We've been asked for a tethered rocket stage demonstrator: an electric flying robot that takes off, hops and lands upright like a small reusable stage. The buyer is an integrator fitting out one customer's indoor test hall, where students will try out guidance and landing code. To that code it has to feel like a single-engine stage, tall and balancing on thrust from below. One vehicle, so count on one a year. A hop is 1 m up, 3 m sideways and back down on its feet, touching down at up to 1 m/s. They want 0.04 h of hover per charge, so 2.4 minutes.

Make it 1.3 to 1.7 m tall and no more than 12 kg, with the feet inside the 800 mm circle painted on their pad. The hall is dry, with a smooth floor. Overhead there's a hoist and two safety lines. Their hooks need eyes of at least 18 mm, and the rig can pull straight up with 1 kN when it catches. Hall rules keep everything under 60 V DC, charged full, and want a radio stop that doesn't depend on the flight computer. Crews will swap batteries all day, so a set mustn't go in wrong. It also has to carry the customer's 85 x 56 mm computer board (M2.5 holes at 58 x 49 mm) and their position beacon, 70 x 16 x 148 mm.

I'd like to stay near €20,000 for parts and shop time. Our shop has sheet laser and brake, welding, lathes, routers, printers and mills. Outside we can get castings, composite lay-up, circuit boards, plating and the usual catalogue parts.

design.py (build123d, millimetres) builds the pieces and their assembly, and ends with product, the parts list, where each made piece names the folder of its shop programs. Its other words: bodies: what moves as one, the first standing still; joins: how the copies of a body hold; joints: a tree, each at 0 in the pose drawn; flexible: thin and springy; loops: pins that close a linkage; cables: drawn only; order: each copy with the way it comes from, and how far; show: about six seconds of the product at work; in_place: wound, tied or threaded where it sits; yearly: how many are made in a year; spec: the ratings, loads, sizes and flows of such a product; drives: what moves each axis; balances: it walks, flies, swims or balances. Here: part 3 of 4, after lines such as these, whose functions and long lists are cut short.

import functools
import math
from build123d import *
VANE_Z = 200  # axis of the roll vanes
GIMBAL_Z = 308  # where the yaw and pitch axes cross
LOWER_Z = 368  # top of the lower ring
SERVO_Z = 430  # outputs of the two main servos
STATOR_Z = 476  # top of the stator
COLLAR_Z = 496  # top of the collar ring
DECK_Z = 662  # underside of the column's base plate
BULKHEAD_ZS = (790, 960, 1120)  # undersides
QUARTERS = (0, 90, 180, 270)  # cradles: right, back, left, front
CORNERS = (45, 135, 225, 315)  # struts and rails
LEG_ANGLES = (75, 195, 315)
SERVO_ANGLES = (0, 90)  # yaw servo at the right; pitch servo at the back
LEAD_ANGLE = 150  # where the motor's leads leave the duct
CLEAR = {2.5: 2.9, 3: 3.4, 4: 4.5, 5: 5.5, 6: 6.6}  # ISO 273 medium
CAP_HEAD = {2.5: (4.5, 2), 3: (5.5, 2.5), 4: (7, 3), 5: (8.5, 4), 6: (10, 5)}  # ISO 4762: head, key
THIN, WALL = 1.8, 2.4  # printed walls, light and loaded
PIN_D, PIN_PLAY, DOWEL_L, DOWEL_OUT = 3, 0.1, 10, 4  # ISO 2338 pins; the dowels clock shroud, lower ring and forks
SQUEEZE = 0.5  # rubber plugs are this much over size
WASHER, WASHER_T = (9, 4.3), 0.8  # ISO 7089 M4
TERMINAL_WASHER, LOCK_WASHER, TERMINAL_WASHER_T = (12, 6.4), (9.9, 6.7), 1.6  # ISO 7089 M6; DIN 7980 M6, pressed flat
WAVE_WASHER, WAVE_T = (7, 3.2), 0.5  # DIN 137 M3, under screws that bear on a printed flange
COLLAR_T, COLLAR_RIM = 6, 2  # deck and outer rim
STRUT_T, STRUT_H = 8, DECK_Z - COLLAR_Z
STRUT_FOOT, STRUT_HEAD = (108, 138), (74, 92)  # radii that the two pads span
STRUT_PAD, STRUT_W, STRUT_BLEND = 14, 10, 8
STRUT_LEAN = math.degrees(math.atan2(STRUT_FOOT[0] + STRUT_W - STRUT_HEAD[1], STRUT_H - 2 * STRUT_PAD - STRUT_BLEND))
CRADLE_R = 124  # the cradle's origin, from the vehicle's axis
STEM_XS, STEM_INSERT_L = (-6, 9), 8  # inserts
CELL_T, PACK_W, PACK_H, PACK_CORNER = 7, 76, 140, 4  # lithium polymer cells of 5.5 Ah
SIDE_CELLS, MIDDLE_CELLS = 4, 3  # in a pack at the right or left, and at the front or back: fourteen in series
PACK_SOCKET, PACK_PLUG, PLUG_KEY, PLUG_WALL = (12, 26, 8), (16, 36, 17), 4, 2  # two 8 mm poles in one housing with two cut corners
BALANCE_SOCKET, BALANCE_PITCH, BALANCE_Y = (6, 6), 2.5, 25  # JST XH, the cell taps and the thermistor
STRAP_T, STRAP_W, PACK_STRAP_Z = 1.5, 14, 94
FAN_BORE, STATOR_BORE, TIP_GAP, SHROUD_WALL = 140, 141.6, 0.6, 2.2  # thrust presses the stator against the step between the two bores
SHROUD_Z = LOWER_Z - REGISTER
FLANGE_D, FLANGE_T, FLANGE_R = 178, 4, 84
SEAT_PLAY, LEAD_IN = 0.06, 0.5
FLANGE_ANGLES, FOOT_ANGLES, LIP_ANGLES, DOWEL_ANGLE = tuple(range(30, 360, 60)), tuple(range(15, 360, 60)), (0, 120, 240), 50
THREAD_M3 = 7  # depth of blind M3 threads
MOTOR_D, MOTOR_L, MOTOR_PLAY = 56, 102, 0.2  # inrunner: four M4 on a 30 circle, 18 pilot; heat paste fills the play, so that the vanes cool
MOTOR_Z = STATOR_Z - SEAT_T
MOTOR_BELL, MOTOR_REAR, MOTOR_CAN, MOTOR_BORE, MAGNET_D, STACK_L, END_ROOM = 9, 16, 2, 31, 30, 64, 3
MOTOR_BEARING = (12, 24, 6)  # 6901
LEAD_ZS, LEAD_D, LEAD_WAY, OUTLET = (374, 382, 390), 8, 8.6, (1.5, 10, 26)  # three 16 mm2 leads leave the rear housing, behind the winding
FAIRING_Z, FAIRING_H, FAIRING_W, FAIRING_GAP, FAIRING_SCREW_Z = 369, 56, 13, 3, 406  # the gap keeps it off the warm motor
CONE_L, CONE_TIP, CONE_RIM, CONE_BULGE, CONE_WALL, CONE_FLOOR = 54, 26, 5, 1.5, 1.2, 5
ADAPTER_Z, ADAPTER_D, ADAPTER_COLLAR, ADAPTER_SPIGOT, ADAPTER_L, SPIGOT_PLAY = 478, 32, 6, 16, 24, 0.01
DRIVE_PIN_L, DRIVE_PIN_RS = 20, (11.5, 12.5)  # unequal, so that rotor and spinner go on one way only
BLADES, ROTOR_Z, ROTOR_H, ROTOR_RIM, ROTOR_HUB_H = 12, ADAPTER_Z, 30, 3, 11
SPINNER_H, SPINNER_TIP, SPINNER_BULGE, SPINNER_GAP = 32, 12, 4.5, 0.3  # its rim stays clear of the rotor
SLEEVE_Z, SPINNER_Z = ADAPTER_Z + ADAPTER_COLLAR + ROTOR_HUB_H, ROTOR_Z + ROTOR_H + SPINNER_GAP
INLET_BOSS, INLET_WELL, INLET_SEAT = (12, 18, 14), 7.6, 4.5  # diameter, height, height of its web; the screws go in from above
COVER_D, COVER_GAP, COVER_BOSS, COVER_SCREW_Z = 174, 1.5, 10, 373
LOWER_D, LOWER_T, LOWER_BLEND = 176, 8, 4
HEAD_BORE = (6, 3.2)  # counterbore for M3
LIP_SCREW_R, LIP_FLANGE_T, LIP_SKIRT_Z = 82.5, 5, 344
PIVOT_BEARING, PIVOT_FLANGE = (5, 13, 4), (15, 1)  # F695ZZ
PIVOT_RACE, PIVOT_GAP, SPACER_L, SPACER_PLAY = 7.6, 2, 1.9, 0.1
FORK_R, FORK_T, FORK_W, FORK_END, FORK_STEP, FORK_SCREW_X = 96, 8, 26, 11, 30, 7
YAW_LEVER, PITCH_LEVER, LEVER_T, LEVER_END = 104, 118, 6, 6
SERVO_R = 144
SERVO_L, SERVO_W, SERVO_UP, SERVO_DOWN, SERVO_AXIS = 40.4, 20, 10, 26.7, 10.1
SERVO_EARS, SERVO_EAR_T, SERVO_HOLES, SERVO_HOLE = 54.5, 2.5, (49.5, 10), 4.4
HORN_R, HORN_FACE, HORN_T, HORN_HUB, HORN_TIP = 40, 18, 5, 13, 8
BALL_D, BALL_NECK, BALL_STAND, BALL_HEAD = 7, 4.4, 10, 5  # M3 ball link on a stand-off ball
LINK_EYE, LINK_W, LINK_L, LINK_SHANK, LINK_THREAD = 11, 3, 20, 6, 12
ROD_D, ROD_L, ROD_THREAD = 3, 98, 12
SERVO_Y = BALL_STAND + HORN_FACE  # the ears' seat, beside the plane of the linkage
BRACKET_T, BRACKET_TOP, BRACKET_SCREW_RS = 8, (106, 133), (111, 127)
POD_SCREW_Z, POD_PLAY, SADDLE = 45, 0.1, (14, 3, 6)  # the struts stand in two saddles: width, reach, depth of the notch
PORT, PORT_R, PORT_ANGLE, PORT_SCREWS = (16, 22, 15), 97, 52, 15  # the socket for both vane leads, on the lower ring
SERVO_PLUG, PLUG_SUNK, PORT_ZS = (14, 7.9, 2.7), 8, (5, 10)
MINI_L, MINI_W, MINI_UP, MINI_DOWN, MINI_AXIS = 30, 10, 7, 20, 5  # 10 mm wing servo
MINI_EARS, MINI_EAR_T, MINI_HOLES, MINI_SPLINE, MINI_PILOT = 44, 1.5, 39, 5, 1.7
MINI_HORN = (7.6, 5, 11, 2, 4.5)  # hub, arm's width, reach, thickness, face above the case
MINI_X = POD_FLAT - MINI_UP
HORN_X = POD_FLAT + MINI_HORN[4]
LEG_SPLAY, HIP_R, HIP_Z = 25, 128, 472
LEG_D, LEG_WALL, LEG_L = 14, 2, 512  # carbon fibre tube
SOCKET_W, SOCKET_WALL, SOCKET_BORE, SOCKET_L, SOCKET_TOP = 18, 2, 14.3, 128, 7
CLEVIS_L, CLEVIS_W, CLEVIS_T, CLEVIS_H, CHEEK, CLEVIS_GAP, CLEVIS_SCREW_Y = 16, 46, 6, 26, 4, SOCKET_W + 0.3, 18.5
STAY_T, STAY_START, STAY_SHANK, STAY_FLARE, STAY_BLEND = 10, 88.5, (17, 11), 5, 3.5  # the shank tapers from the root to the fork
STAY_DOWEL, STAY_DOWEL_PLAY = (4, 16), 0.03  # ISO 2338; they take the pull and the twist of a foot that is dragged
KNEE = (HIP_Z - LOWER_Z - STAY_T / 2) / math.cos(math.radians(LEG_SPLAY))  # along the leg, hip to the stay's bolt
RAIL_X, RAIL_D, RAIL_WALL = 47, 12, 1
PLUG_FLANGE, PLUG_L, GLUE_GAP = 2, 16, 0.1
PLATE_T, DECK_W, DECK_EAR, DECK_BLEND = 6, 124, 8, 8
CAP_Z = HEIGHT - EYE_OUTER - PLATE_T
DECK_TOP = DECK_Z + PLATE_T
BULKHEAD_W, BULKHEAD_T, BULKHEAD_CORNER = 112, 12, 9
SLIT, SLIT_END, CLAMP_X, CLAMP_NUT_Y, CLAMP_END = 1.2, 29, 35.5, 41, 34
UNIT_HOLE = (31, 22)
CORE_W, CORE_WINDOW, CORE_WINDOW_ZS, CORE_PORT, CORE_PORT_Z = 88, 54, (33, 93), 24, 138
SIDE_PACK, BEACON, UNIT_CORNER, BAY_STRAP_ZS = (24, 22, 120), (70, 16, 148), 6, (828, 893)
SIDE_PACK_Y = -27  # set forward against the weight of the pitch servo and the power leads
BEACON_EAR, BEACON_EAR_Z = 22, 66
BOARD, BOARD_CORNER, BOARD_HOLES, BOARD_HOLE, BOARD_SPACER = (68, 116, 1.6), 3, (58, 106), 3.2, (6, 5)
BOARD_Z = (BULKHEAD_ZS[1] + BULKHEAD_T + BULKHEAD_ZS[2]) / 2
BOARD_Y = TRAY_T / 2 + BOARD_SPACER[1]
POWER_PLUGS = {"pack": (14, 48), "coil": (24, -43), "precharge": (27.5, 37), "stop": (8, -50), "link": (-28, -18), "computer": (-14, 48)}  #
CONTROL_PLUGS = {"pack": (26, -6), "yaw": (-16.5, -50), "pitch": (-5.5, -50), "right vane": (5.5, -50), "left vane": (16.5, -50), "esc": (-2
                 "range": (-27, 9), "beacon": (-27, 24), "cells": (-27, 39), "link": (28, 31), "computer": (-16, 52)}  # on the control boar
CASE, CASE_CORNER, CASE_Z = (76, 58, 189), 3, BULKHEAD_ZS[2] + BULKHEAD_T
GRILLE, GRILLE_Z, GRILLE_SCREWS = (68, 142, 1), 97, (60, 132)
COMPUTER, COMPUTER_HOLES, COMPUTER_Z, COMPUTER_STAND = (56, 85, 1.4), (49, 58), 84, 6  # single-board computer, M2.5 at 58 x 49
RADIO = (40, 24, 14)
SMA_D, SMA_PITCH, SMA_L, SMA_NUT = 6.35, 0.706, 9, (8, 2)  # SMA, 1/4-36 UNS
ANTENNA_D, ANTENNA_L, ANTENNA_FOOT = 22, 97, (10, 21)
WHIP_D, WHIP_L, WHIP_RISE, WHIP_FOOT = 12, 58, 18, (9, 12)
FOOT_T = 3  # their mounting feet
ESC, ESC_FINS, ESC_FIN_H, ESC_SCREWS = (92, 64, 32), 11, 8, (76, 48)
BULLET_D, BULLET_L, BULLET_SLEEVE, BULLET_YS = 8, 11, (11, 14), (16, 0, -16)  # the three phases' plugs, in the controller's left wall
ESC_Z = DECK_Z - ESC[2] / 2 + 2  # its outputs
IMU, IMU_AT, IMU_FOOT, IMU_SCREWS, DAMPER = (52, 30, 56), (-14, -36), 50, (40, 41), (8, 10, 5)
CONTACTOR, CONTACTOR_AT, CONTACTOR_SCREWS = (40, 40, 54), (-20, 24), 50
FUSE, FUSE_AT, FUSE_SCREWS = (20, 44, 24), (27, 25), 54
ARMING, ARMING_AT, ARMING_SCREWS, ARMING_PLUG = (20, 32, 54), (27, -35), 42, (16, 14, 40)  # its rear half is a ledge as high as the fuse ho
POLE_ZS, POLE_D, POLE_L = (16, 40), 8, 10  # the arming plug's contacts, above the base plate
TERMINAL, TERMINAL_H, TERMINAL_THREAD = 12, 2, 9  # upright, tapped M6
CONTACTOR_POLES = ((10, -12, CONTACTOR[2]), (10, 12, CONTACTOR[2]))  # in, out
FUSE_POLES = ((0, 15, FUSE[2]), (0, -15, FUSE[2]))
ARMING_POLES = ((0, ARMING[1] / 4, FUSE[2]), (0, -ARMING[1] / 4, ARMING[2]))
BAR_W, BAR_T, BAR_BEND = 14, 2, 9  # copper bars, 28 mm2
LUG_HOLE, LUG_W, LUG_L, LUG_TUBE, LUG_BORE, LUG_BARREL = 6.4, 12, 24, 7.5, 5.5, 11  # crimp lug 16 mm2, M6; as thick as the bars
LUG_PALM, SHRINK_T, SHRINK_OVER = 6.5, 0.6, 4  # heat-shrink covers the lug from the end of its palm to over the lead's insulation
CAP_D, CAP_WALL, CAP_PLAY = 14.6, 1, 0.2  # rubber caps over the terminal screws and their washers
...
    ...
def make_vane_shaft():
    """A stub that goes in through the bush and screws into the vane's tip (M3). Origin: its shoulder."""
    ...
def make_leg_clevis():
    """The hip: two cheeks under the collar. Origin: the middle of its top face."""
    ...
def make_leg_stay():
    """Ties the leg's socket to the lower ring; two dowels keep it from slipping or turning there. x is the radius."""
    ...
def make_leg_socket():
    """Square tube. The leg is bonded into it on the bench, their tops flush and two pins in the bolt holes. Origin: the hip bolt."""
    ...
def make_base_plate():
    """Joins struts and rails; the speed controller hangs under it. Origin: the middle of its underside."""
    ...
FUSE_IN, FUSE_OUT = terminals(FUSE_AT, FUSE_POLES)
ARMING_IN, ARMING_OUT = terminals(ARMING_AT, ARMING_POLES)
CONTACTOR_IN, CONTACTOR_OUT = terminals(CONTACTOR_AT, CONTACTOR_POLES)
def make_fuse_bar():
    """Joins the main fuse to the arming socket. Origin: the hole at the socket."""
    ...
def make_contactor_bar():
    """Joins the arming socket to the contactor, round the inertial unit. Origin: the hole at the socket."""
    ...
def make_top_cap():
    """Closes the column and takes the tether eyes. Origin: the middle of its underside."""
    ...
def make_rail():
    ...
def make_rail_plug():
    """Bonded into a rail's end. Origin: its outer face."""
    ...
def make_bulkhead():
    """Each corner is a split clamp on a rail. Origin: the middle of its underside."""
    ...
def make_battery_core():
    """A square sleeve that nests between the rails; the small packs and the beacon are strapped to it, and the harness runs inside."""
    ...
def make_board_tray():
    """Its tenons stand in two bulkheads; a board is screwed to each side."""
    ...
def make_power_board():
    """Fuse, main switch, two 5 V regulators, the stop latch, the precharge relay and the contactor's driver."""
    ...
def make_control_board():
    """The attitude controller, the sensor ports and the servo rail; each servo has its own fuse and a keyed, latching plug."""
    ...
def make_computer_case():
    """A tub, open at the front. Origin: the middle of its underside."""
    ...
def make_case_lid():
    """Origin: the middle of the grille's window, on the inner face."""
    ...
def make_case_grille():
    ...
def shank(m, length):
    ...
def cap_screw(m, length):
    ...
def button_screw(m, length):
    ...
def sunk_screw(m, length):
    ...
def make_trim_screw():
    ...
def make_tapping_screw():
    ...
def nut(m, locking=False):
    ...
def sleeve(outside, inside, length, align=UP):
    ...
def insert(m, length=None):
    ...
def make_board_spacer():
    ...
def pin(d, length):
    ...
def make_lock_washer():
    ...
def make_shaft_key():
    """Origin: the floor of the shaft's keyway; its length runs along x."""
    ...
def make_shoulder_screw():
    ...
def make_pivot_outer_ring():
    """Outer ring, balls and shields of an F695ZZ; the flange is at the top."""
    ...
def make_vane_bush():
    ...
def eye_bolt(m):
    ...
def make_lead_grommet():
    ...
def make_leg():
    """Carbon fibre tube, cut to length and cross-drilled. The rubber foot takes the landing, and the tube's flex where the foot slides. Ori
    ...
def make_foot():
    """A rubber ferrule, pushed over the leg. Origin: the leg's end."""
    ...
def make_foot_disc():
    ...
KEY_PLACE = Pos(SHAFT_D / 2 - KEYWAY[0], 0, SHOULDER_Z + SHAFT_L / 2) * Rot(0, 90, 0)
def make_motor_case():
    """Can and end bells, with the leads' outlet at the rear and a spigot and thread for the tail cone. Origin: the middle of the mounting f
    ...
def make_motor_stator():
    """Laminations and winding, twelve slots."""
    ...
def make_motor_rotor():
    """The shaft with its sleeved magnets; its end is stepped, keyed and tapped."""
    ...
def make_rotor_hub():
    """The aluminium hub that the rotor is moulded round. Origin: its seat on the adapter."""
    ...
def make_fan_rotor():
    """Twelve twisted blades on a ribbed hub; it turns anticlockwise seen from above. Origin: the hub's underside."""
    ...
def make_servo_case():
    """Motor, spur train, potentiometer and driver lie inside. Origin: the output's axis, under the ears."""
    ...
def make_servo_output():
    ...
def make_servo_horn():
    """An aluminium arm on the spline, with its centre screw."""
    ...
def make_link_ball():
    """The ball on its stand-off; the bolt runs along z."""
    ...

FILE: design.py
def make_link_eye():
    """The socket round the ball; its shank runs along +y."""
    with BuildPart() as eye:
        Cylinder(LINK_EYE / 2, LINK_W)
        with BuildSketch():
            outline([(0, BALL_D / 2), (LINK_W / 2, BALL_D / 2), (LINK_SHANK / 2, LINK_L - LINK_THREAD), (LINK_SHANK / 2, LINK_L), (0, LINK_L)])
        revolve(axis=Axis.Y)
        Sphere(BALL_D / 2 + 0.03, mode=CUT)
        bore([aim((0, LINK_L, 0), BACK)], ROD_D, LINK_THREAD)
    return eye.part


def make_vane_servo_case():
    with BuildPart() as case:
        with Locations((MINI_AXIS - MINI_L / 2, 0, 0)):
            Box(MINI_EARS, MINI_W, MINI_EAR_T, align=UP)
            with Locations((0, 0, -MINI_DOWN)):
                Box(MINI_L, MINI_W, MINI_DOWN + MINI_UP, align=UP)
        bore([p + (0, 0, MINI_EAR_T) for p in MINI_SPOTS], 2.4, MINI_EAR_T)
        bore([Pos(0, 0, MINI_UP)], MINI_SPLINE + 0.06, MINI_UP)
    return case.part


def make_vane_servo_output():
    """Output shaft with its horn."""
    hub, arm, reach, thick, face = MINI_HORN
    with BuildPart() as output:
        with Locations((0, 0, MINI_UP + face)):
            Cylinder(MINI_SPLINE / 2, MINI_UP + face - 0.1, align=DOWN)
            Cylinder(hub / 2, face - 0.1, align=DOWN)
            with Locations((-reach / 2, 0)):
                Box(reach, arm, thick, align=DOWN)
    return output.part


def make_vane_lead_socket():
    """Two keyed servo sockets in one block; x is the radius."""
    with BuildPart() as socket:
        block(PORT, UNIT_CORNER / 3)
        with Locations(*[(PORT[0] / 2, 0, z) for z in PORT_ZS]):
            add(servo_plug(), mode=CUT)
        bore([aim((0, s * PORT_SCREWS / 2, 0), BELOW) for s in (-1, 1)], 3, THREAD_M3)
    return socket.part


@functools.cache
def servo_plug():
    """Two cut edges key it. Origin: the socket's mouth."""
    with BuildPart() as plug:
        with Locations((SERVO_PLUG[0] / 2 - PLUG_SUNK, 0)):
            Box(*SERVO_PLUG)
        chamfer(plug.edges().filter_by(Axis.X).group_by(Axis.Z)[-1], 0.7)
    return plug.part


# ================================================================ bought: packs and electrics
def block(size, corner, z=0):
    with BuildSketch(Plane.XY.offset(z)) as plan:
        RectangleRounded(size[0], size[1], corner)
    extrude(plan.sketch, amount=size[2])


def keyed_housing(z):
    """The pack connector's outline; the two cut corners let it mate one way only."""
    with BuildSketch(Plane.XY.offset(z)) as plan:
        Rectangle(*PACK_SOCKET[:2])
        chamfer(plan.vertices().group_by(Axis.Y)[0], PLUG_KEY)
    return plan.sketch


def balance_length(cells):
    return (cells + 3) * BALANCE_PITCH - 0.1


def propulsion_pack(cells):
    """Cells in shrink sleeve; on top are the keyed two-pole connector and the balance socket."""
    with BuildPart() as pack:
        block((cells * CELL_T, PACK_W, PACK_H), PACK_CORNER)
        fillet(pack.faces().sort_by(Axis.Z)[-1].edges(), PACK_CORNER - 1)
        extrude(keyed_housing(PACK_H), amount=PACK_SOCKET[2])
        with Locations((0, BALANCE_Y, PACK_H)):
            Box(balance_length(cells), *BALANCE_SOCKET, align=UP)
    return pack.part


def make_pack_plug():
    """Part of the series harness: its shrouded poles lead out at its two ends. Origin: the pack's top face."""
    with BuildPart() as plug:
        block(PACK_PLUG, PLUG_WALL)
        fillet(plug.faces().sort_by(Axis.Z)[-1].edges(), PLUG_WALL - LEAD_IN)
        extrude(keyed_housing(0), amount=PACK_SOCKET[2], mode=CUT)
    return plug.part


def band(corners, radius):
    """A strap drawn tight round corners of that radius."""
    with BuildPart() as strap:
        for grow, mode in ((radius + STRAP_T, Mode.ADD), (radius, CUT)):
            with BuildSketch():
                outline(corners)
                offset(amount=grow)
            extrude(amount=STRAP_W, mode=mode)
    return strap.part


def pack_strap(cells):
    x, y, r = cells * CELL_T / 2 - PACK_CORNER, PACK_W / 2 - PACK_CORNER, PACK_CORNER
    return band([(x, -y), (x, y), (-x, y), (-x - WALL, y - 1), (-x - WALL, 1 - y), (-x, -y)], r)


def make_bay_strap():
    x, y = CORE_W / 2 + SIDE_PACK[0] - UNIT_CORNER, SIDE_PACK[1] / 2 - UNIT_CORNER
    half = [(BEACON[0] / 2 - UNIT_CORNER, UNIT_CORNER - CORE_W / 2 - BEACON[1]), (RAIL_X, -RAIL_X), (x, SIDE_PACK_Y - y), (x, SIDE_PACK_Y + y), (RAIL_X, RAIL_X)]
    return band(half + [(-u, v) for u, v in half[::-1]], UNIT_CORNER)


# Leads on the struts' sides: across, sideways from the strut's middle, diameter.
SERVO_BUNDLES = [(0, s * (STRUT_T + BUNDLE_D) / 2, BUNDLE_D) for s in (-1, 1)]
MOTOR_BUNDLE = [(x * LEAD_D / 2, (STRUT_T + LEAD_D) / 2 + LEAD_D * cos(30) * (x == 0), LEAD_D) for x in (1, 0, -1)]
SENSOR_BUNDLE = (0, (STRUT_T + SIGNAL) / 2, SIGNAL)


def cable_tie(*bundles):
    """Drawn tight round a strut and the leads on it; its head lies outward."""
    across = STRUT_W * cos(STRUT_LEAN) + STRUT_BLEND * sin(STRUT_LEAN)
    with BuildSketch() as held:
        Rectangle(across, STRUT_T)
        for x, y, d in bundles:
            with Locations((x, y)):
                RegularPolygon(d / 2, 12, major_radius=False)
    corners = [flat(v) for v in held.vertices()]
    rim = [p for p in corners if any(all((q[0] - p[0]) * (r[1] - p[1]) - (q[1] - p[1]) * (r[0] - p[0]) > -0.001 for r in corners) for q in corners if q != p)]
    rim.sort(key=lambda p: math.atan2(p[1], p[0]))
    with BuildPart() as tie:
        with BuildSketch():
            outline(rim)
            offset(amount=TIE_T)
        extrude(amount=TIE_W / 2, both=True)
        with Locations(((across + TIE_HEAD[0]) / 2, 0)):
            Box(*TIE_HEAD)
        with BuildSketch():
            outline(rim)
        extrude(amount=TIE_HEAD[2], both=True, mode=CUT)
    return tie.part


def make_lead_clip():
    """The lower leg lies on z = 0, and the lead runs along y."""
    r, b = (CLIP_D + CLIP_T) / 2, CLIP_BEND + CLIP_T / 2
    centre, upper = r + CLIP_T / 2, 1.5 * CLIP_T + CLIP_GAP
    fall = math.degrees(math.asin((centre - upper - b) / (r + b)))
    with BuildPart() as clip:
        with BuildLine(Plane.XZ) as path:
            Line((CLIP_END, CLIP_T / 2), (0, CLIP_T / 2))
            CenterArc((0, centre), r, -90, -270 - fall)
            CenterArc(((r + b) * cos(fall), upper + b), b, 180 - fall, 90 + fall)
            Line(((r + b) * cos(fall), upper), (CLIP_END, upper))
        with BuildSketch(Plane((CLIP_END, 0, CLIP_T / 2), x_dir=BACK, z_dir=LEFT)):
            Rectangle(CLIP_W, CLIP_T)
        sweep(path=path.line)
        bore([(CLIP_SCREW_X, 0, CLIP_D)], CLIP_HOLE, CLIP_D)
        fillet(clip.edges().filter_by(Axis.Z).group_by(Axis.X)[-1], 0.4 * CLIP_W)
    return clip.part


def make_side_pack():
    with BuildPart() as pack:
        block(SIDE_PACK, UNIT_CORNER)
        fillet(pack.faces().sort_by(Axis.Z)[-1].edges(), UNIT_CORNER / 2)
    return pack.part


def make_beacon():
    with BuildPart() as beacon:
        block(BEACON, UNIT_CORNER)
        fillet(beacon.faces().sort_by(Axis.Z)[-1].edges(), UNIT_CORNER / 2)
        with Locations(aim((0, -BEACON[1] / 2, BEACON_EAR_Z), FRONT)):  # its ultrasonic ear
            Cylinder(BEACON_EAR / 2 + 2, 1.5, align=UP)
            Cylinder(BEACON_EAR / 2, 4, mode=CUT)
    return beacon.part


def make_speed_controller():
    """Its fins hang in the intake. Origin: the middle of the mounting face."""
    w, d, h = ESC
    with BuildPart() as esc:
        block(ESC, UNIT_CORNER / 2, -h)
        with Locations((0, 0, -h)), GridLocations(w / ESC_FINS, 1, ESC_FINS - 1, 1):
            Box(w / ESC_FINS - 2.5, d, ESC_FIN_H, align=UP, mode=CUT)
        bore(ESC_SPOTS, 3, THREAD_M3)
        bore([aim((-w / 2, y, ESC_Z - DECK_Z), LEFT) for y in BULLET_YS], *BULLET_SLEEVE)
    return esc.part


def make_phase_socket():
    """A gold-plated socket in an insulating bush. Origin: its mouth."""
    with BuildPart() as socket:
        Cylinder(BULLET_SLEEVE[0] / 2, BULLET_SLEEVE[1], align=DOWN)
        bore([Pos()], BULLET_D, BULLET_L + 1)
        lead_in([Pos()], BULLET_D)
    return socket.part


def make_phase_plug():
    """A sprung bullet, soldered to a motor lead; its sleeve covers the joint. Origin: the socket's mouth."""
    with BuildPart() as plug:
        Cylinder(BULLET_SLEEVE[0] / 2, BULLET_SLEEVE[1], align=UP)
        Cylinder(BULLET_D / 2, BULLET_L, align=DOWN)
        chamfer([plug.edges().sort_by(Axis.Z)[k] for k in (0, -1)], 2 * LEAD_IN)
    return plug.part


def footed_unit(size, pitch, m=4):
    """A housing between two mounting feet."""
    block(size, UNIT_CORNER / 2)
    block((min(size[0], ARMING[0]) - 4, pitch + 10, FOOT_T), UNIT_CORNER / 2)
    bore([(0, s * pitch / 2, FOOT_T) for s in (-1, 1)], CLEAR[m], FOOT_T)


def tapped_terminals(poles):
    with Locations(*poles):
        Cylinder(TERMINAL / 2, TERMINAL_H, align=UP)
    bore([(x, y, z + TERMINAL_H) for x, y, z in poles], 6, TERMINAL_THREAD + 1)


def make_contactor():
    with BuildPart() as contactor:
        footed_unit(CONTACTOR, CONTACTOR_SCREWS)
        tapped_terminals(CONTACTOR_POLES)
    return contactor.part


def make_precharge_fuses():
    with BuildPart() as holder:
        footed_unit(TAP_FUSES, TAP_FUSES_SCREWS, 3)
    return holder.part


def make_fuse_holder():
    with BuildPart() as holder:
        footed_unit(FUSE, FUSE_SCREWS)
        tapped_terminals(FUSE_POLES)
    return holder.part


def make_arming_socket():
    with BuildPart() as socket:
        footed_unit(ARMING, ARMING_SCREWS)
        with Locations((0, 0, FUSE[2])):
            Box(*ARMING, align=(Align.CENTER, Align.MIN, Align.MIN), mode=CUT)
        tapped_terminals(ARMING_POLES)
        bore([aim((0, -ARMING[1] / 2, z), FRONT) for z in POLE_ZS], POLE_D, POLE_L + 1)
    return socket.part


def lug_neck(skin=0):
    """The palm opens into the tube; with a skin, the sleeve that is shrunk over both."""
    with BuildPart() as neck:
        for y, w, h, r in ((LUG_PALM, LUG_W, BAR_T, BAR_T / 5), (LUG_L - LUG_BARREL, LUG_TUBE, LUG_TUBE, LUG_TUBE / 2 - 0.02)):
            with BuildSketch(Plane.XZ.offset(-y)), Locations((0, h / 2)):
                RectangleRounded(w + 2 * skin, h + 2 * skin, r + skin)
        loft()
        with Locations(aim((0, LUG_L, LUG_TUBE / 2), BACK)):
            Cylinder(LUG_TUBE / 2 + skin, LUG_BARREL, align=DOWN)
    return neck.part


def make_cable_lug():
    """The palm lies on z = 0, and the lead leaves along y."""
    with BuildPart() as lug:
        with BuildSketch():
            Circle(LUG_W / 2)
            Rectangle(LUG_W, LUG_PALM, align=(Align.CENTER, Align.MIN))
            Circle(LUG_HOLE / 2, mode=CUT)
        extrude(amount=BAR_T)
        add(lug_neck())
        bore([aim((0, LUG_L, LUG_TUBE / 2), BACK)], LUG_BORE, LUG_BARREL)
    return lug.part


def make_lug_sleeve():
    with BuildPart() as shrink:
        add(lug_neck(SHRINK_T))
        add(lug_neck(), mode=CUT)
        with Locations(aim((0, LUG_L, LUG_TUBE / 2), BACK)):
            add(sleeve(CLIP_D + 2 * SHRINK_T, CLIP_D, SHRINK_OVER))
    return shrink.part


def make_tap_terminal():
    """The ring lies on z = 0, and the wire leaves along x."""
    (ring, hole), (barrel, length) = TAP_RING, TAP_BARREL
    with BuildPart() as terminal:
        with BuildSketch():
            Circle(ring / 2)
            Rectangle(TAP_NECK - 0.2, barrel - LEAD_IN, align=(Align.MIN, Align.CENTER))
            Circle(hole / 2, mode=CUT)
        extrude(amount=TAP_T)
        with Locations(aim((TAP_NECK - 0.8, 0, barrel / 2), RIGHT)):
            add(sleeve(barrel, barrel - 2 * TAP_T, length))
    return terminal.part


def make_tap_sleeve():
    with BuildPart() as insulation:
        with Locations(aim((TAP_NECK, 0, TAP_BARREL[0] / 2), RIGHT)):
            add(sleeve(TAP_SLEEVE[0], TAP_BARREL[0], TAP_SLEEVE[1]))
    return insulation.part

def head_cover(z):
    """A rubber cup that grips a terminal screw's head and covers its two washers, which lie on z."""
    head, high, washers = CAP_HEAD[6][0], 6, 2 * TERMINAL_WASHER_T
    with BuildPart() as cup:
        with Locations((0, 0, z)):
            Cylinder(CAP_D / 2, washers + high + CAP_WALL, align=UP)
            fillet(cup.edges().sort_by(Axis.Z)[-1], CAP_WALL)
            Cylinder((head - SQUEEZE) / 2, washers + high, align=UP, mode=CUT)
            Cylinder(TERMINAL_WASHER[0] / 2 + CAP_PLAY, washers, align=UP, mode=CUT)
    return cup.part


def make_terminal_cap():
    """Origin: the face that the washers lie on."""
    return head_cover(0)


def lug_boot(tap):
    """Its skirt reaches down to the unit's housing, and its snout lies over the lug's sleeve. With a tap, it is slit for the ring terminal. Origin: the terminal's face."""
    stack, room, roof = BAR_T + TAP_T * tap, LUG_W + 2 * (SHRINK_T + CAP_PLAY), LUG_TUBE + SHRINK_T + CAP_PLAY
    with BuildPart() as boot:
        with BuildSketch(Plane.XY.offset(-TERMINAL_H)):
            Circle(BOOT_W / 2)
            Rectangle(BOOT_W, BOOT_L, align=(Align.CENTER, Align.MIN))
        extrude(amount=TERMINAL_H + roof + CAP_WALL)
        with BuildSketch(Plane.XY.offset(-TERMINAL_H)):
            Circle(room / 2)
            Rectangle(room, BOOT_L, align=(Align.CENTER, Align.MIN))
        extrude(amount=TERMINAL_H + roof, mode=CUT)
        bore([Pos(0, 0, roof + CAP_WALL)], CAP_HEAD[6][0], CAP_WALL)
        add(head_cover(stack))
        with Locations((0, LUG_PALM - CAP_PLAY, -TERMINAL_H)):
            Box(room, BOOT_L, TERMINAL_H + roof - BAR_T, align=(Align.CENTER, Align.MIN, Align.MIN), mode=CUT)
        if tap:
            with Locations(Location((0, 0, -TERMINAL_H), (0, 0, TAP_ANGLES[1]))):
                Box(BOOT_W, TAP_BARREL[0], TERMINAL_H + stack + CAP_PLAY, align=(Align.MIN, Align.CENTER, Align.MIN), mode=CUT)
    return boot.part


def make_arming_plug():
    """A bridge with two spring contacts. Origin: the socket's foot."""
    w, d, h = ARMING_PLUG
    with BuildPart() as plug:
        with Locations((0, -(ARMING[1] + d) / 2, sum(POLE_ZS) / 2)):
            Box(w, d, h)
        fillet(plug.faces().sort_by(Axis.Y)[0].edges(), UNIT_CORNER / 2)
        with Locations(*[aim((0, -ARMING[1] / 2, z), BACK) for z in POLE_ZS]):
            Cylinder(POLE_D / 2, POLE_L, align=UP)
    return plug.part


def make_inertial_unit():
    with BuildPart() as unit:
        block(IMU, UNIT_CORNER)
        fillet(unit.faces().sort_by(Axis.Z)[-1].edges(), UNIT_CORNER / 2)
        block((IMU[0], IMU_FOOT, FOOT_T), UNIT_CORNER / 2)
        bore(grid(IMU_SCREWS, FOOT_T), CLEAR[3], FOOT_T)
    return unit.part


def make_damper():
    d, high, stud = DAMPER
    with BuildPart() as damper:
        Cylinder(d / 2, high, align=UP)
        shank(3, stud)
        bore([Pos(0, 0, high)], 3, stud + 1)
    return damper.part


def make_stop_receiver():
    """Origin: the middle of its top face."""
    with BuildPart() as receiver:
        block(RECEIVER, UNIT_CORNER / 2, -RECEIVER[2])
        with Locations(aim((RECEIVER[0] / 2, *RECEIVER_JACK), RIGHT)):
            Cylinder(SMA_D / 2, SMA_L - THIN, align=UP)  # SMA jack
        bore([(UNIT_HOLE[0] - RECEIVER_X, s * UNIT_HOLE[1], 0) for s in (-1, 1)], 3, THREAD_M3)
    return receiver.part


def make_cell_monitor():
    """Origin: the middle of its top face."""
    with BuildPart() as monitor:
        block(MONITOR, UNIT_CORNER / 2, -MONITOR[2])
        bore([(RECEIVER_X - UNIT_HOLE[0], s * UNIT_HOLE[1], 0) for s in (-1, 1)], 3, THREAD_M3)
    return monitor.part


def make_stop_antenna():
    """A whip with a knuckle; its SMA nut stands on z = 0."""
    d, high = WHIP_FOOT
    with BuildPart() as whip:
        Cylinder(d / 2, high, align=UP)
        with Locations(Pos(0, 0, high + 1) * Rot(0, -WHIP_RISE, 0)):
            Sphere(WHIP_D / 2 - 0.5)
            Cone(WHIP_D / 2 - 1, WHIP_D / 2, WHIP_L, align=UP)
        fillet(whip.edges().filter_by(GeomType.CIRCLE).sort_by(Axis.Z)[-1], WHIP_D / 3)
        bore([aim((0, 0, 0), BELOW)], SMA_D, SMA_L - 1)
    return whip.part


def make_telemetry_radio():
    """Origin: the middle of its top face."""
    with BuildPart() as radio:
        block(RADIO, UNIT_CORNER / 2, -RADIO[2])
        Cylinder(SMA_D / 2, SMA_L + SMA_NUT[1], align=UP)  # SMA bulkhead jack
    return radio.part


def make_jack_nut():
    flats, high = SMA_NUT
    with BuildPart() as part:
        with BuildSketch():
            RegularPolygon(flats / 2, 6, major_radius=False)
            Circle(SMA_D / 2, mode=CUT)
        extrude(amount=high)
    return part.part


def make_telemetry_antenna():
    d, high = ANTENNA_FOOT
    with BuildPart() as antenna:
        with Locations((0, 0, high)):
            Cylinder(ANTENNA_D / 2, ANTENNA_L, align=UP)
        fillet(antenna.edges().filter_by(GeomType.CIRCLE), ANTENNA_D / 5)
        Cylinder(d / 2, high, align=UP)
        bore([aim((0, 0, 0), BELOW)], SMA_D, SMA_L)
    return antenna.part


COMPUTER_PARTS = ((-19, 46, 13, 17, 15), (-1, 46, 13, 17, 15), (18, 44, 16, 21, 13.5), (-24.5, 0, 5, 51, 8.5), (-2, -2, 22, 22, 9))  # x, y, sizes: ports, header, heat sink


def make_computer():
    """Origin: the middle of its hole pattern, on the underside."""
    w, length, t = COMPUTER
    with BuildPart() as computer:
        with BuildSketch():
            with Locations((0, (length - COMPUTER_HOLES[1]) / 2 - 3.5)):
                RectangleRounded(w, length, BOARD_CORNER)
            with Locations(*grid(COMPUTER_HOLES)):
                Circle(CLEAR[2.5] / 2, mode=CUT)
        extrude(amount=t)
        for x, y, *size in COMPUTER_PARTS:
            with Locations((x, y, t)):
                Box(*size, align=UP)
    return computer.part


def make_rangefinder():
    """Origin: the middle of its top face; the two lenses look down."""
    d, length = RANGER_LENS
    with BuildPart() as ranger:
        block(RANGER, UNIT_CORNER / 2, -RANGER[2])
        with Locations(*[(s * RANGER[0] / 4, 0, -RANGER[2]) for s in (-1, 1)]):
            Cylinder(d / 2, length, align=DOWN)
        bore([aim((s * RANGER[0] / 4, 0, -RANGER[2] - length), BELOW) for s in (-1, 1)], d - 3, 3)
        bore([(s * RANGER_SCREWS / 2, 0, 0) for s in (-1, 1)], 3, THREAD_M3)
    return ranger.part


# ================================================================ where the pieces stand
ON_EDGE = Rot(90, 0, 0)  # a plate stands up, its z toward the front
FLIP = Rot(180, 0, 0)
GIMBAL = Pos(0, 0, GIMBAL_Z)
POD = Pos(0, 0, VANE_Z)
SHROUD = Pos(0, 0, SHROUD_Z)
ADAPTER = Pos(0, 0, ADAPTER_Z)
MOTOR = Pos(0, 0, MOTOR_Z)
CRADLES = [Rot(0, 0, a) * Pos(CRADLE_R, 0, COLLAR_Z) for a in QUARTERS]
PACK_CELLS = (SIDE_CELLS, MIDDLE_CELLS) * 2
PACKS = [place * pack_place(cells) for place, cells in zip(CRADLES, PACK_CELLS)]
HIPS = [Rot(0, 0, a) * Pos(HIP_R, 0, HIP_Z) * Rot(0, -LEG_SPLAY, 0) for a in LEG_ANGLES]
LEG_BOLTS = [hip * aim((0, 0, z), BACK) for hip in HIPS for z in (0, -KNEE)]
PIVOTS = [GIMBAL * place for place in RING_PIVOT_HOLES + PITCH_PIVOTS]  # two for yaw, two for pitch
SERVOS = [Rot(0, 0, a) * Location(Plane((SERVO_R, SERVO_Y, SERVO_Z), x_dir=BELOW, z_dir=FRONT)) for a in SERVO_ANGLES]
LINK_WAYS = [spot(1, a - 90) for a in SERVO_ANGLES]  # along the balls' bolts
LINK_ENDS = [(spot(SERVO_R - HORN_R, a, SERVO_Z), spot(lever, a, GIMBAL_Z)) for a, lever in zip(SERVO_ANGLES, (YAW_LEVER, PITCH_LEVER))]
LINKS = [Location(Plane(p, x_dir=(q - p).cross(way), z_dir=way)) for ends, way in zip(LINK_ENDS, LINK_WAYS) for p, q in (ends, ends[::-1])]
VANE_SERVOS = [POD * seat for seat in MINI_SEATS]
VANES = [seat * Pos(0, 0, HORN_X - MINI_X) for seat in VANE_SERVOS]
BULKHEADS = [Pos(0, 0, z) for z in BULKHEAD_ZS]
CLAMPS = [level * place for level in BULKHEADS for place in CLAMP_SCREWS]
CLAMP_NUTS = [level * Location(Plane((p.X, p.Y, BULKHEAD_T / 2), x_dir=ABOVE, z_dir=(0, -p.Y, 0))) for level in BULKHEADS for p in grid((2 * CLAMP_X, 2 * CLAMP_NUT_Y))]
BAY_Z = BULKHEAD_ZS[0] + BULKHEAD_T
SIDE_PACK_X = (CORE_W + SIDE_PACK[0]) / 2
POWER_BOARD = Pos(0, -BOARD_Y, BOARD_Z) * ON_EDGE
CONTROL_BOARD = Rot(0, 0, 180) * POWER_BOARD
CASE_PLACE = Pos(0, 0, CASE_Z)
LID = Pos(0, CASE_FRONT, CASE_Z + GRILLE_Z) * ON_EDGE
COMPUTER_PLACE = Pos(0, COMPUTER_Y, CASE_Z + COMPUTER_Z) * ON_EDGE
RECEIVER_PLACE, MONITOR_PLACE = (Pos(s * RECEIVER_X, 0, BULKHEAD_ZS[0]) for s in (1, -1))
CONTACTOR_PLACE, FUSE_PLACE, ARMING_PLACE = (Pos(*at, DECK_TOP) for at in (CONTACTOR_AT, FUSE_AT, ARMING_AT))
IMU_PLACE = Pos(*IMU_AT, DECK_TOP + DAMPER[1])
RANGER_PLACE = Rot(0, 0, RANGER_ANGLE) * Pos(RANGER_R, 0, COLLAR_Z - COLLAR_T) * Rot(0, 0, 90)
CLIPS = [Pos(x, y, DECK_Z) * Rot(0, 0, a) * FLIP for x, y, a in CLIP_ATS]
CLIP_GRIP = 2 * CLIP_T + CLIP_GAP
POST_CLIP = Pos(FUSE_AT[0], POST_Y, DECK_TOP + POST[2]) * Rot(0, 0, 180)
CLIP_WASHERS = [place * Pos(CLIP_SCREW_X, 0, CLIP_GRIP) for place in (*CLIPS, POST_CLIP)]
BULLETS = [aim((-ESC[0] / 2, y, ESC_Z), LEFT) for y in BULLET_YS]
FAIRING = Rot(0, 0, LEAD_ANGLE) * Pos(0, 0, FAIRING_Z)
STATOR_SCREWS = [SHROUD * place for place in SHROUD_STATOR_HOLES]
SPINNER = Pos(0, 0, SPINNER_Z)
TRIM_PLACES = [SPINNER * place for place in TRIM_HOLES]
PORT_PLACE = Rot(0, 0, PORT_ANGLE) * Pos(PORT_R, 0, LOWER_Z)
VANE_PLUGS = [PORT_PLACE * Pos(PORT[0] / 2, 0, z) for z in PORT_ZS]
FEET = [hip * Pos(0, 0, SOCKET_TOP - LEG_L) for hip in HIPS]
DECK = Pos(0, 0, DECK_TOP)
TAPS = [DECK * Pos(p + (0, 0, BAR_T)) * Rot(0, 0, a) for p, a in zip((CONTACTOR_IN, CONTACTOR_OUT), TAP_ANGLES)]
TERMINAL_SEATS = [DECK * Pos(p + (0, 0, BAR_T)) for p in (FUSE_IN, FUSE_OUT, ARMING_IN, ARMING_OUT)] + [place * Pos(0, 0, TAP_T) for place in TAPS]  # under the washers
LUGS = [DECK * Pos(p) for p in (FUSE_IN, CONTACTOR_OUT)]
INLET_SCREW_Z = COLLAR_Z + FLANGE_T + INLET_SEAT
COVER_SCREWS = [outward(COVER_D / 2, a, COVER_SCREW_Z) for a in LIP_ANGLES]
POD_SCREWS = [POD * place * Pos(0, 0, WALL + POD_PLAY) for place in POD_INSERTS]
EAR_SCREWS = [servo * Pos(p + (0, 0, SERVO_EAR_T)) for servo in SERVOS for p in EAR_SPOTS]
MINI_SCREWS = [servo * Pos(p + (0, 0, MINI_EAR_T)) for servo in VANE_SERVOS for p in MINI_SPOTS]
CASE_INSERTS = [CASE_PLACE * place for place in CASE_FLOOR_INSERTS + CASE_LID_INSERTS]


def down_from(spots, z):
    """Screws that go in from above, their heads bearing at height z."""
    return [Pos(p.X, p.Y, z) for p in spots]


def up_from(spots, z):
    return [place * FLIP for place in down_from(spots, z)]


def on_strut(k, along=0):
    """A place in the middle of a strut's shank: x outward, z up along it."""
    return Rot(0, 0, CORNERS[k]) * Pos((STRUT_FOOT[0] + STRUT_HEAD[1]) / 2, 0, COLLAR_Z + STRUT_H / 2) * Rot(0, -STRUT_LEAN, 0) * Pos(0, 0, along)


def copies(piece, places):
    return [place * piece for place in places]


if __name__ == "__main__":
    side_pack = make_side_pack()
    assembly = Compound(children=[
        Pos(0, 0, COLLAR_Z) * make_collar_ring(),  # Collar ring-1
        *copies(make_intake_strut(), [Rot(0, 0, a) * Pos(0, STRUT_T / 2, COLLAR_Z) * ON_EDGE for a in CORNERS]),  # Intake strut
        *copies(sunk_screw(4, 12), up_from(STRUT_FOOT_SPOTS, COLLAR_Z - COLLAR_T)),  # Strut foot screw
        *copies(cap_screw(4, 12), down_from(STRUT_HEAD_SPOTS, DECK_TOP)),  # Strut head screw
        *copies(make_pack_cradle(), CRADLES[0::2]),  # Pack cradle
        *copies(make_slim_cradle(), CRADLES[1::2]),  # Slim cradle
        *copies(insert(4, STEM_INSERT_L), up_from(CRADLE_SPOTS, COLLAR_Z)),  # Cradle insert
        *copies(cap_screw(4, 14), up_from(CRADLE_SPOTS, COLLAR_Z - COLLAR_T)),  # Cradle screw
        *copies(propulsion_pack(SIDE_CELLS), PACKS[0::2]),  # Side propulsion battery
        *copies(propulsion_pack(MIDDLE_CELLS), PACKS[1::2]),  # Middle propulsion battery
        *copies(make_pack_plug(), [place * Pos(0, 0, PACK_H) for place in PACKS]),  # Pack plug
        *copies(pack_strap(SIDE_CELLS), [place * Pos(0, 0, PACK_STRAP_Z) for place in PACKS[0::2]]),  # Pack strap
        *copies(pack_strap(MIDDLE_CELLS), [place * Pos(0, 0, PACK_STRAP_Z) for place in PACKS[1::2]]),  # Slim pack strap
        SHROUD * make_shroud(),  # Shroud-1
        Pos(FLANGE_DOWEL + (0, 0, COLLAR_Z + DOWEL_OUT - DOWEL_L)) * pin(PIN_D, DOWEL_L),  # Collar dowel-1
        *copies(cap_screw(4, 10), down_from(FLANGE_SPOTS, COLLAR_Z + FLANGE_T)),  # Shroud screw, thread lock
        Pos(0, 0, COLLAR_Z + FLANGE_T) * make_inlet_lip(),  # Inlet lip-1
        *copies(sleeve(*WAVE_WASHER, WAVE_T), down_from(INLET_SPOTS, INLET_SCREW_Z)),  # Inlet washer
        *copies(cap_screw(3, 16), down_from(INLET_SPOTS, INLET_SCREW_Z + WAVE_T)),  # Inlet screw
        Pos(0, 0, STATOR_Z) * make_stator(),  # Stator-1
        *copies(sunk_screw(3, 10), STATOR_SCREWS),  # Stator screw, thread lock
        MOTOR * make_motor_case(),  # Motor case-1
        MOTOR * make_motor_stator(),  # Motor stator-1
        MOTOR * make_motor_rotor(),  # Motor rotor-1
        *copies(sleeve(MOTOR_BEARING[1], MOTOR_BEARING[0], MOTOR_BEARING[2]), [MOTOR * Pos(0, 0, z) for z in (-MOTOR_BELL, MOTOR_REAR - MOTOR_BEARING[2] - MOTOR_L)]),  # Motor bearing
        *copies(sunk_screw(4, 12), down_from(MOTOR_SPOTS, STATOR_Z)),  # Motor screw, thread lock
        MOTOR * Pos(0, 0, -MOTOR_L) * make_tail_cone(),  # Tail cone-1
        MOTOR * Pos(0, 0, -MOTOR_L - CONE_L) * FLIP * cap_screw(4, 60),  # Cone screw-1
        FAIRING * make_lead_fairing(),  # Lead fairing-1
        outward(STATOR_BORE / 2 - SEAT_PLAY, LEAD_ANGLE, FAIRING_SCREW_Z) * insert(3),  # Fairing insert-1
        SHROUD * SHROUD_FAIRING_HOLE * button_screw(3, 6),  # Fairing screw-1
        MOTOR * KEY_PLACE * make_shaft_key(),  # Shaft key-1
        ADAPTER * make_rotor_adapter(),  # Rotor adapter-1
        *copies(pin(PIN_D, DRIVE_PIN_L), down_from(PIN_SPOTS, ADAPTER_Z)),  # Drive pin
        Pos(0, 0, ROTOR_Z) * make_fan_rotor(),  # Fan rotor-1
        ADAPTER * Pos(0, 0, ADAPTER_COLLAR) * make_rotor_hub(),  # Rotor hub-1
        Pos(0, 0, SLEEVE_Z) * make_rotor_sleeve(),  # Rotor sleeve-1
        SPINNER * make_spinner(),  # Spinner-1
        *copies(make_trim_screw(), TRIM_PLACES),  # Trim screw, thread lock
        SPINNER * Pos(0, 0, SPINNER_H) * cap_screw(4, 50),  # Spinner screw, thread lock-1
        Pos(0, 0, LOWER_Z) * make_duct_cover(),  # Duct cover-1
        *copies(button_screw(3, 12), COVER_SCREWS),  # Cover screw
        Pos(0, 0, LOWER_Z) * make_lower_ring(),  # Lower ring-1
        *copies(pin(PIN_D, DOWEL_L), down_from([FOOT_DOWEL], SHROUD_Z + DOWEL_OUT - DOWEL_L) + down_from(FORK_DOWELS, LOWER_Z - LOWER_T - DOWEL_OUT)),  # Ring dowel
        PORT_PLACE * make_vane_lead_socket(),  # Vane lead socket-1
        *copies(cap_screw(3, 12), up_from(PORT_SPOTS, LOWER_Z - LOWER_T)),  # Socket screw
        *copies(servo_plug(), VANE_PLUGS),  # Vane lead plug
        *copies(cap_screw(3, 8), up_from(FOOT_SPOTS, LOWER_Z - LOWER_T + HEAD_BORE[1])),  # Lower ring screw
        GIMBAL * make_exit_lip(),  # Exit lip-1
        *copies(sleeve(*WAVE_WASHER, WAVE_T), up_from(LIP_SPOTS, LOWER_Z - LOWER_T - LIP_FLANGE_T)),  # Lip washer
        *copies(cap_screw(3, 12), up_from(LIP_SPOTS, LOWER_Z - LOWER_T - LIP_FLANGE_T - WAVE_T)),  # Lip screw
        *copies(make_gimbal_fork(), [Rot(0, 0, a) * Pos(0, -FORK_R, GIMBAL_Z) * ON_EDGE for a in (180, 0)]),  # Gimbal fork
        *copies(cap_screw(4, 16), down_from(FORK_SPOTS, LOWER_Z)),  # Fork screw
        GIMBAL * make_gimbal_ring(),  # Gimbal ring-1
        *copies(make_pivot_spacer(), PIVOTS),  # Pivot spacer
        *copies(sleeve(PIVOT_RACE, PIVOT_BEARING[0], PIVOT_BEARING[2]), [place * Pos(0, 0, PIVOT_GAP) for place in PIVOTS]),  # Pivot bearing inner
        *copies(make_pivot_outer_ring(), [place * Pos(0, 0, PIVOT_GAP) for place in PIVOTS]),  # Pivot bearing outer
        *copies(make_shoulder_screw(), PIVOTS),  # Pivot screw
        GIMBAL * make_nozzle(),  # Nozzle-1
        GIMBAL * GROMMET_SEAT * make_lead_grommet(),  # Lead grommet-1
        *copies(insert(4), PIVOTS[2:]),  # Pivot insert
        GIMBAL * Pos(-BALL_STAND - LEVER_T, 0, 0) * Location(Plane.YZ) * make_pitch_arm(),  # Pitch arm-1
        *copies(insert(3), [GIMBAL * place for place in ARM_INSERTS]),  # Arm insert
        *copies(cap_screw(3, 10), [GIMBAL * place * Pos(0, 0, LEVER_T) for place in ARM_INSERTS]),  # Arm screw
        *copies(make_servo_bracket(), [Rot(0, 0, a) * Pos(0, SERVO_Y + BRACKET_T, COLLAR_Z - COLLAR_T) * ON_EDGE for a in SERVO_ANGLES]),  # Servo bracket
        *copies(cap_screw(4, 12), down_from(BRACKET_SPOTS, COLLAR_Z)),  # Bracket screw
        *copies(make_servo_case(), SERVOS),  # Nozzle servo case
        *copies(make_servo_output(), SERVOS),  # Nozzle servo output
        *copies(make_servo_horn(), SERVOS),  # Nozzle servo horn
        *copies(cap_screw(4, 10), EAR_SCREWS),  # Servo screw, thread lock
        *copies(make_link_ball(), LINKS),  # Link ball
        *copies(make_link_eye(), LINKS),  # Link eye
        *copies(cap_screw(3, 20), [place * Pos(0, 0, BALL_HEAD) for place in LINKS]),  # Link screw, thread lock
        *copies(make_pushrod(), [aim((p + q) / 2, p - q) for p, q in LINK_ENDS]),  # Pushrod
        *copies(nut(3), [place * aim((0, LINK_L, 0), BACK) for place in LINKS]),  # Pushrod nut
        POD * make_vane_pod(),  # Vane pod-1
        *copies(insert(3), [POD * place for place in POD_INSERTS]),  # Pod insert
        *copies(button_screw(3, 8), POD_SCREWS),  # Pod screw
        *copies(make_vane_servo_case(), VANE_SERVOS),  # Vane servo case
        *copies(make_vane_servo_output(), VANE_SERVOS),  # Vane servo output
        *copies(make_tapping_screw(), MINI_SCREWS),  # Vane servo screw
        *copies(make_roll_vane(), VANES),  # Roll vane
        *copies(insert(3), [place * VANE_END for place in VANES]),  # Vane insert
        *copies(make_vane_shaft(), [place * VANE_END for place in VANES]),  # Vane shaft
        *copies(make_vane_bush(), [GIMBAL * place for place in BUSH_SEATS]),  # Vane bush
        *copies(make_leg_clevis(), [Rot(0, 0, a) * Pos(HIP_R, 0, COLLAR_Z - COLLAR_T) for a in LEG_ANGLES]),  # Leg clevis
        *copies(cap_screw(4, 12), up_from(CLEVIS_SPOTS, COLLAR_Z - COLLAR_T - CLEVIS_T)),  # Clevis screw
        *copies(make_leg_stay(), [Rot(0, 0, a) * Pos(0, 0, LOWER_Z) for a in LEG_ANGLES]),  # Leg stay
        *copies(pin(*STAY_DOWEL), down_from(STAY_DOWEL_SPOTS, LOWER_Z - LOWER_T)),  # Stay dowel
        *copies(cap_screw(4, 16), down_from(STAY_SPOTS, LOWER_Z + STAY_T)),  # Stay screw
        *copies(make_leg_socket(), HIPS),  # Leg socket
        *copies(make_leg(), HIPS),  # Leg
        *copies(make_foot(), FEET),  # Foot
        *copies(make_foot_disc(), FEET),  # Foot disc
        *copies(cap_screw(4, 35), [place * Pos(0, 0, CLEVIS_GAP / 2 + CHEEK) for place in LEG_BOLTS]),  # Leg bolt
        *copies(nut(4, True), [place * FLIP * Pos(0, 0, CLEVIS_GAP / 2 + CHEEK) for place in LEG_BOLTS]),  # Leg nut
        RANGER_PLACE * make_rangefinder(),  # Laser rangefinder-1
        *copies(cap_screw(3, 12), down_from(RANGER_SPOTS, COLLAR_Z)),  # Rangefinder screw
        Pos(0, 0, DECK_Z) * make_base_plate(),  # Base plate-1
        Pos(0, 0, DECK_Z) * make_speed_controller(),  # Speed controller-1
        *copies(make_phase_socket(), BULLETS),  # Phase socket
        *copies(make_phase_plug(), BULLETS),  # Phase plug
        *copies(sunk_screw(3, 12), down_from(ESC_SPOTS, DECK_TOP)),  # Controller screw
        CONTACTOR_PLACE * make_contactor(),  # Contactor-1
        DECK * Pos(*TAP_FUSES_AT) * make_precharge_fuses(),  # Precharge fuses-1
        *copies(cap_screw(3, 8), down_from(TAP_FUSES_SPOTS, DECK_TOP + FOOT_T)),  # Holder screw
        *copies(make_lead_clip(), [*CLIPS, POST_CLIP]),  # Lead clip
        *copies(sleeve(*WASHER, WASHER_T), CLIP_WASHERS),  # Clip washer
        *copies(cap_screw(4, 8), [place * Pos(0, 0, WASHER_T) for place in CLIP_WASHERS[:2]]),  # Clip screw
        DECK * Pos(POST_SPOT) * sleeve(*POST),  # Clip post-1

        CLIP_WASHERS[2] * Pos(0, 0, WASHER_T) * cap_screw(4, 35),  # Post screw-1
        *copies(cable_tie(*SERVO_BUNDLES), [on_strut(0, s * TIE_SPAN / 2) for s in (-1, 1)]),  # Servo cable tie
        on_strut(1) * cable_tie(SERVO_BUNDLES[0], *MOTOR_BUNDLE),  # Power cable tie-1
        *copies(cable_tie(SENSOR_BUNDLE), [on_strut(2, s * TIE_SPAN / 2) for s in (-1, 1)]),  # Signal cable tie
        FUSE_PLACE * make_fuse_holder(),  # Main fuse-1
        ARMING_PLACE * make_arming_socket(),  # Arming socket-1
        ARMING_PLACE * make_arming_plug(),  # Arming plug-1
        *copies(cap_screw(4, 8), down_from(UNIT_SPOTS, DECK_TOP + FOOT_T)),  # Unit screw
        DECK * Pos(ARMING_IN) * make_fuse_bar(),  # Fuse bar-1
        DECK * Pos(ARMING_OUT) * make_contactor_bar(),  # Contactor bar-1
        *copies(make_cable_lug(), LUGS),  # Cable lug
        *copies(make_lug_sleeve(), LUGS),  # Lug sleeve
        *copies(make_tap_terminal(), TAPS),  # Tap terminal
        *copies(make_tap_sleeve(), TAPS),  # Tap sleeve
        *copies(sleeve(*TERMINAL_WASHER, TERMINAL_WASHER_T), TERMINAL_SEATS),  # Terminal washer
        *copies(make_lock_washer(), [place * Pos(0, 0, TERMINAL_WASHER_T) for place in TERMINAL_SEATS]),  # Terminal lock washer
        *copies(cap_screw(6, 14), [place * Pos(0, 0, 2 * TERMINAL_WASHER_T) for place in TERMINAL_SEATS]),  # Terminal screw
        *copies(make_terminal_cap(), TERMINAL_SEATS[1:5]),  # Terminal cap
        LUGS[0] * lug_boot(False),  # Fuse boot-1
        LUGS[1] * lug_boot(True),  # Contactor boot-1
        *copies(make_damper(), down_from(DAMPER_SPOTS, DECK_TOP)),  # Damper
        IMU_PLACE * make_inertial_unit(),  # Inertial unit-1
        *copies(cap_screw(3, 8), down_from(DAMPER_SPOTS, DECK_TOP + DAMPER[1] + FOOT_T)),  # Damper screw
        *copies(make_rail(), down_from(RAIL_SPOTS, DECK_TOP + PLUG_FLANGE)),  # Rail
        *copies(make_rail_plug(), down_from(RAIL_SPOTS, DECK_TOP) + up_from(RAIL_SPOTS, CAP_Z)),  # Rail plug
        *copies(cap_screw(5, 16), up_from(RAIL_SPOTS, DECK_Z) + down_from(RAIL_SPOTS, CAP_Z + PLATE_T)),  # Rail screw
        *copies(make_bulkhead(), BULKHEADS),  # Bulkhead
        *copies(cap_screw(3, 20), CLAMPS),  # Clamp screw
        *copies(nut(3, True), CLAMP_NUTS),  # Clamp nut
        RECEIVER_PLACE * make_stop_receiver(),  # Stop receiver-1
        *copies(cap_screw(3, 16), down_from(CASE_SPOTS[2:], BAY_Z)),  # Receiver screw
        RECEIVER_PLACE * Pos(RECEIVER[0] / 2, *RECEIVER_JACK) * Rot(0, 90, 0) * make_stop_antenna(),  # Stop antenna-1
        MONITOR_PLACE * make_cell_monitor(),  # Cell monitor-1
        *copies(cap_screw(3, 16), down_from(CASE_SPOTS[:2], BAY_Z)),  # Monitor screw
        Pos(0, 0, BAY_Z) * make_battery_core(),  # Battery core-1
        Pos(SIDE_PACK_X, SIDE_PACK_Y, BAY_Z) * side_pack,  # Logic battery-1
        Pos(-SIDE_PACK_X, SIDE_PACK_Y, BAY_Z) * side_pack,  # Servo battery-1
        Pos(0, -(CORE_W + BEACON[1]) / 2, BAY_Z) * make_beacon(),  # Position beacon-1
        *copies(make_bay_strap(), [Pos(0, 0, z) for z in BAY_STRAP_ZS]),  # Bay strap
        Pos(0, 0, BOARD_Z) * ON_EDGE * make_board_tray(),  # Board tray-1
        POWER_BOARD * make_power_board(),  # Power board-1
        CONTROL_BOARD * make_control_board(),  # Control board-1
        *copies(make_board_spacer(), [board * Pos(p) for board in (POWER_BOARD, CONTROL_BOARD) for p in grid(BOARD_HOLES, -BOARD_SPACER[1])]),  # Board spacer
        *copies(cap_screw(3, 22), [POWER_BOARD * Pos(p) for p in grid(BOARD_HOLES, BOARD[2])]),  # Board screw
        *copies(nut(3, True), [CONTROL_BOARD * Pos(p) for p in grid(BOARD_HOLES, BOARD[2])]),  # Board nut
        CASE_PLACE * make_computer_case(),  # Computer case-1
        *copies(insert(3), CASE_INSERTS),  # Case insert
        *copies(cap_screw(3, 16), up_from(CASE_SPOTS, BULKHEAD_ZS[2])),  # Case screw
        *copies(insert(2.5), [CASE_PLACE * place for place in CASE_COMPUTER_INSERTS]),  # Computer insert
        COMPUTER_PLACE * make_computer(),  # Companion computer-1
        *copies(cap_screw(2.5, 6), [COMPUTER_PLACE * Pos(p) for p in grid(COMPUTER_HOLES, COMPUTER[2])]),  # Computer screw
        Pos(0, 0, CASE_Z + CASE[2] - THIN) * make_telemetry_radio(),  # Telemetry radio-1
        Pos(0, 0, CASE_Z + CASE[2]) * make_jack_nut(),  # Jack nut-1
        Pos(0, 0, CASE_Z + CASE[2] + SMA_NUT[1]) * make_telemetry_antenna(),  # Telemetry antenna-1
        LID * make_case_lid(),  # Case lid-1
        LID * Pos(0, 0, WALL) * make_case_grille(),  # Case grille-1
        *copies(button_screw(3, 8), [LID * Pos(p) for p in grid(GRILLE_SCREWS, WALL + GRILLE[2])]),  # Lid screw
        Pos(0, 0, CAP_Z) * make_top_cap(),  # Top cap-1
        Pos(0, 0, CAP_Z + PLATE_T) * eye_bolt(8),  # Lifting eye-1
        *copies(eye_bolt(8), down_from(EYE_SPOTS, CAP_Z + PLATE_T)),  # Tether eye
        Pos(0, 0, CAP_Z) * FLIP * nut(8),  # Lifting eye nut-1
        *copies(nut(8), up_from(EYE_SPOTS, CAP_Z)),  # Tether eye nut
    ])


# ================================================================ harness
POWER_LEAD, WIRE, SERVO_WIRE, THIN_WIRE, BEND = CLIP_D, 2.4, 1.6, 1.2, 3.4  # diameters of 16, 1.5, 0.5 and 0.25 mm2; a bend's radius in diameters
FACE_Y = BOARD_Y + BOARD[2] + 0.5  # the boards' plugs
WAY_TOP = BULKHEAD_ZS[1] + BULKHEAD_T + 6  # leads are clear of the second bulkhead
PORT_Z = BAY_Z + CORE_PORT_Z
DECK_EDGE, UNDER_DECK, OVER_COLLAR = DECK_W / 2 + 10, DECK_Z - 22, COLLAR_Z + 12  # where leads rise past the base plate
SUPPLY_Z = DECK_Z - CLIP_T - CLIP_D / 2  # the speed controller's supply leads, in their clips
MONITOR_Z, TAP_Z = BULKHEAD_ZS[0] - MONITOR[2] / 2, DECK_TOP + TAP_FUSES[2]


def lead(d, finish, corners, moving=0):
    """A cable along straight runs with a bend at each corner; the first corners, as many as moving, ride on the nozzle."""
    points = [Vector(p) for p in corners]
    ways = [(b - a).normalized() for a, b in zip(points, points[1:])]
    through = [(0, points[0], ways[0])]
    for k, (before, after) in enumerate(zip(ways, ways[1:]), 1):
        setback = BEND * d * tan(before.get_angle(after) / 2)
        for point, way in ((points[k] - before * setback, before), (points[k] + after * setback, after)):
            if (point - through[-1][1]).length > d / 2:
                through.append((k, point, way))
    through.append((len(ways), points[-1], ways[-1]))
    return {"d": d, "finish": finish, "through": [["nozzle" if k < moving else "frame", list(p), list(w)] for k, p, w in through]}


def ribbon(corners, moving=0, finishes=("brown plastic", "red plastic", "orange plastic"), d=THIN_WIRE):
    """Three cores side by side: ground, supply and signal."""
    points, cores = [Vector(p) for p in corners], []
    for k, finish in enumerate(finishes, -1):
        shift = Vector(0, k * d, k * d)
        first, last = (end + shift - shift.project_to_line(near - end) for end, near in (points[:2], points[:-3:-1]))
        cores.append(lead(d, finish, [first, *[p + shift for p in points[1:-1]], last], moving))
    return cores


def to_plug(name, lane, control=True, pole=0):
    """Up a lane (x, y) inside the column, and into one of the boards' plugs."""
    x, z = (CONTROL_PLUGS if control else POWER_PLUGS)[name]
    x, z, y = pole + (-x if control else x), BOARD_Z + z, FACE_Y if control else -FACE_Y
    jog = [(*lane, WAY_TOP), (x, lane[1], z - 16)] if abs(x - lane[0]) > 0.1 else []
    return [*jog, (x, lane[1], z), (x, y, z)]


def pack_pole(k, side, out=0):
    """Where a lead leaves a pack's plug: plus at -1, minus at 1."""
    return (PACKS[k] * Pos(0, side * (PACK_PLUG[1] / 2 + out), PACK_H + PACK_PLUG[2] - PLUG_WALL - POWER_LEAD / 2)).position


def balance_lead(k, *way):
    """The cell taps and the thermistor's core, from a pack's balance socket in to the column, and up it to the cell monitor."""
    start = [(PACKS[k] * Pos(-balance_length(PACK_CELLS[k]) / 2 - out, BALANCE_Y, PACK_H + BALANCE_SOCKET[1] / 2)).position for out in (0, 24)]
    return lead(SIGNAL, "black plastic", [*start, (*way[0], DECK_TOP + 16), *[(x, y, MONITOR_Z) for x, y in way]])


def up_strut(k, bundle, run=TIE_SPAN + 20, across=0):
    """Past the intake a lead is tied to a strut."""
    return [(on_strut(k, s * run / 2) * Pos(bundle[0] + across, bundle[1])).position for s in (-1, 1)]


def servo_lead(k):
    start = (SERVOS[k] * Pos(SERVO_AXIS, 0, 4 - SERVO_DOWN)).position
    window = spot(126, SERVO_ANGLES[k] + 31)
    return [start, start - (0, 0, 22), window + (0, 0, start.Z - 22), window + (0, 0, OVER_COLLAR), *up_strut(k, SERVO_BUNDLES[0])]
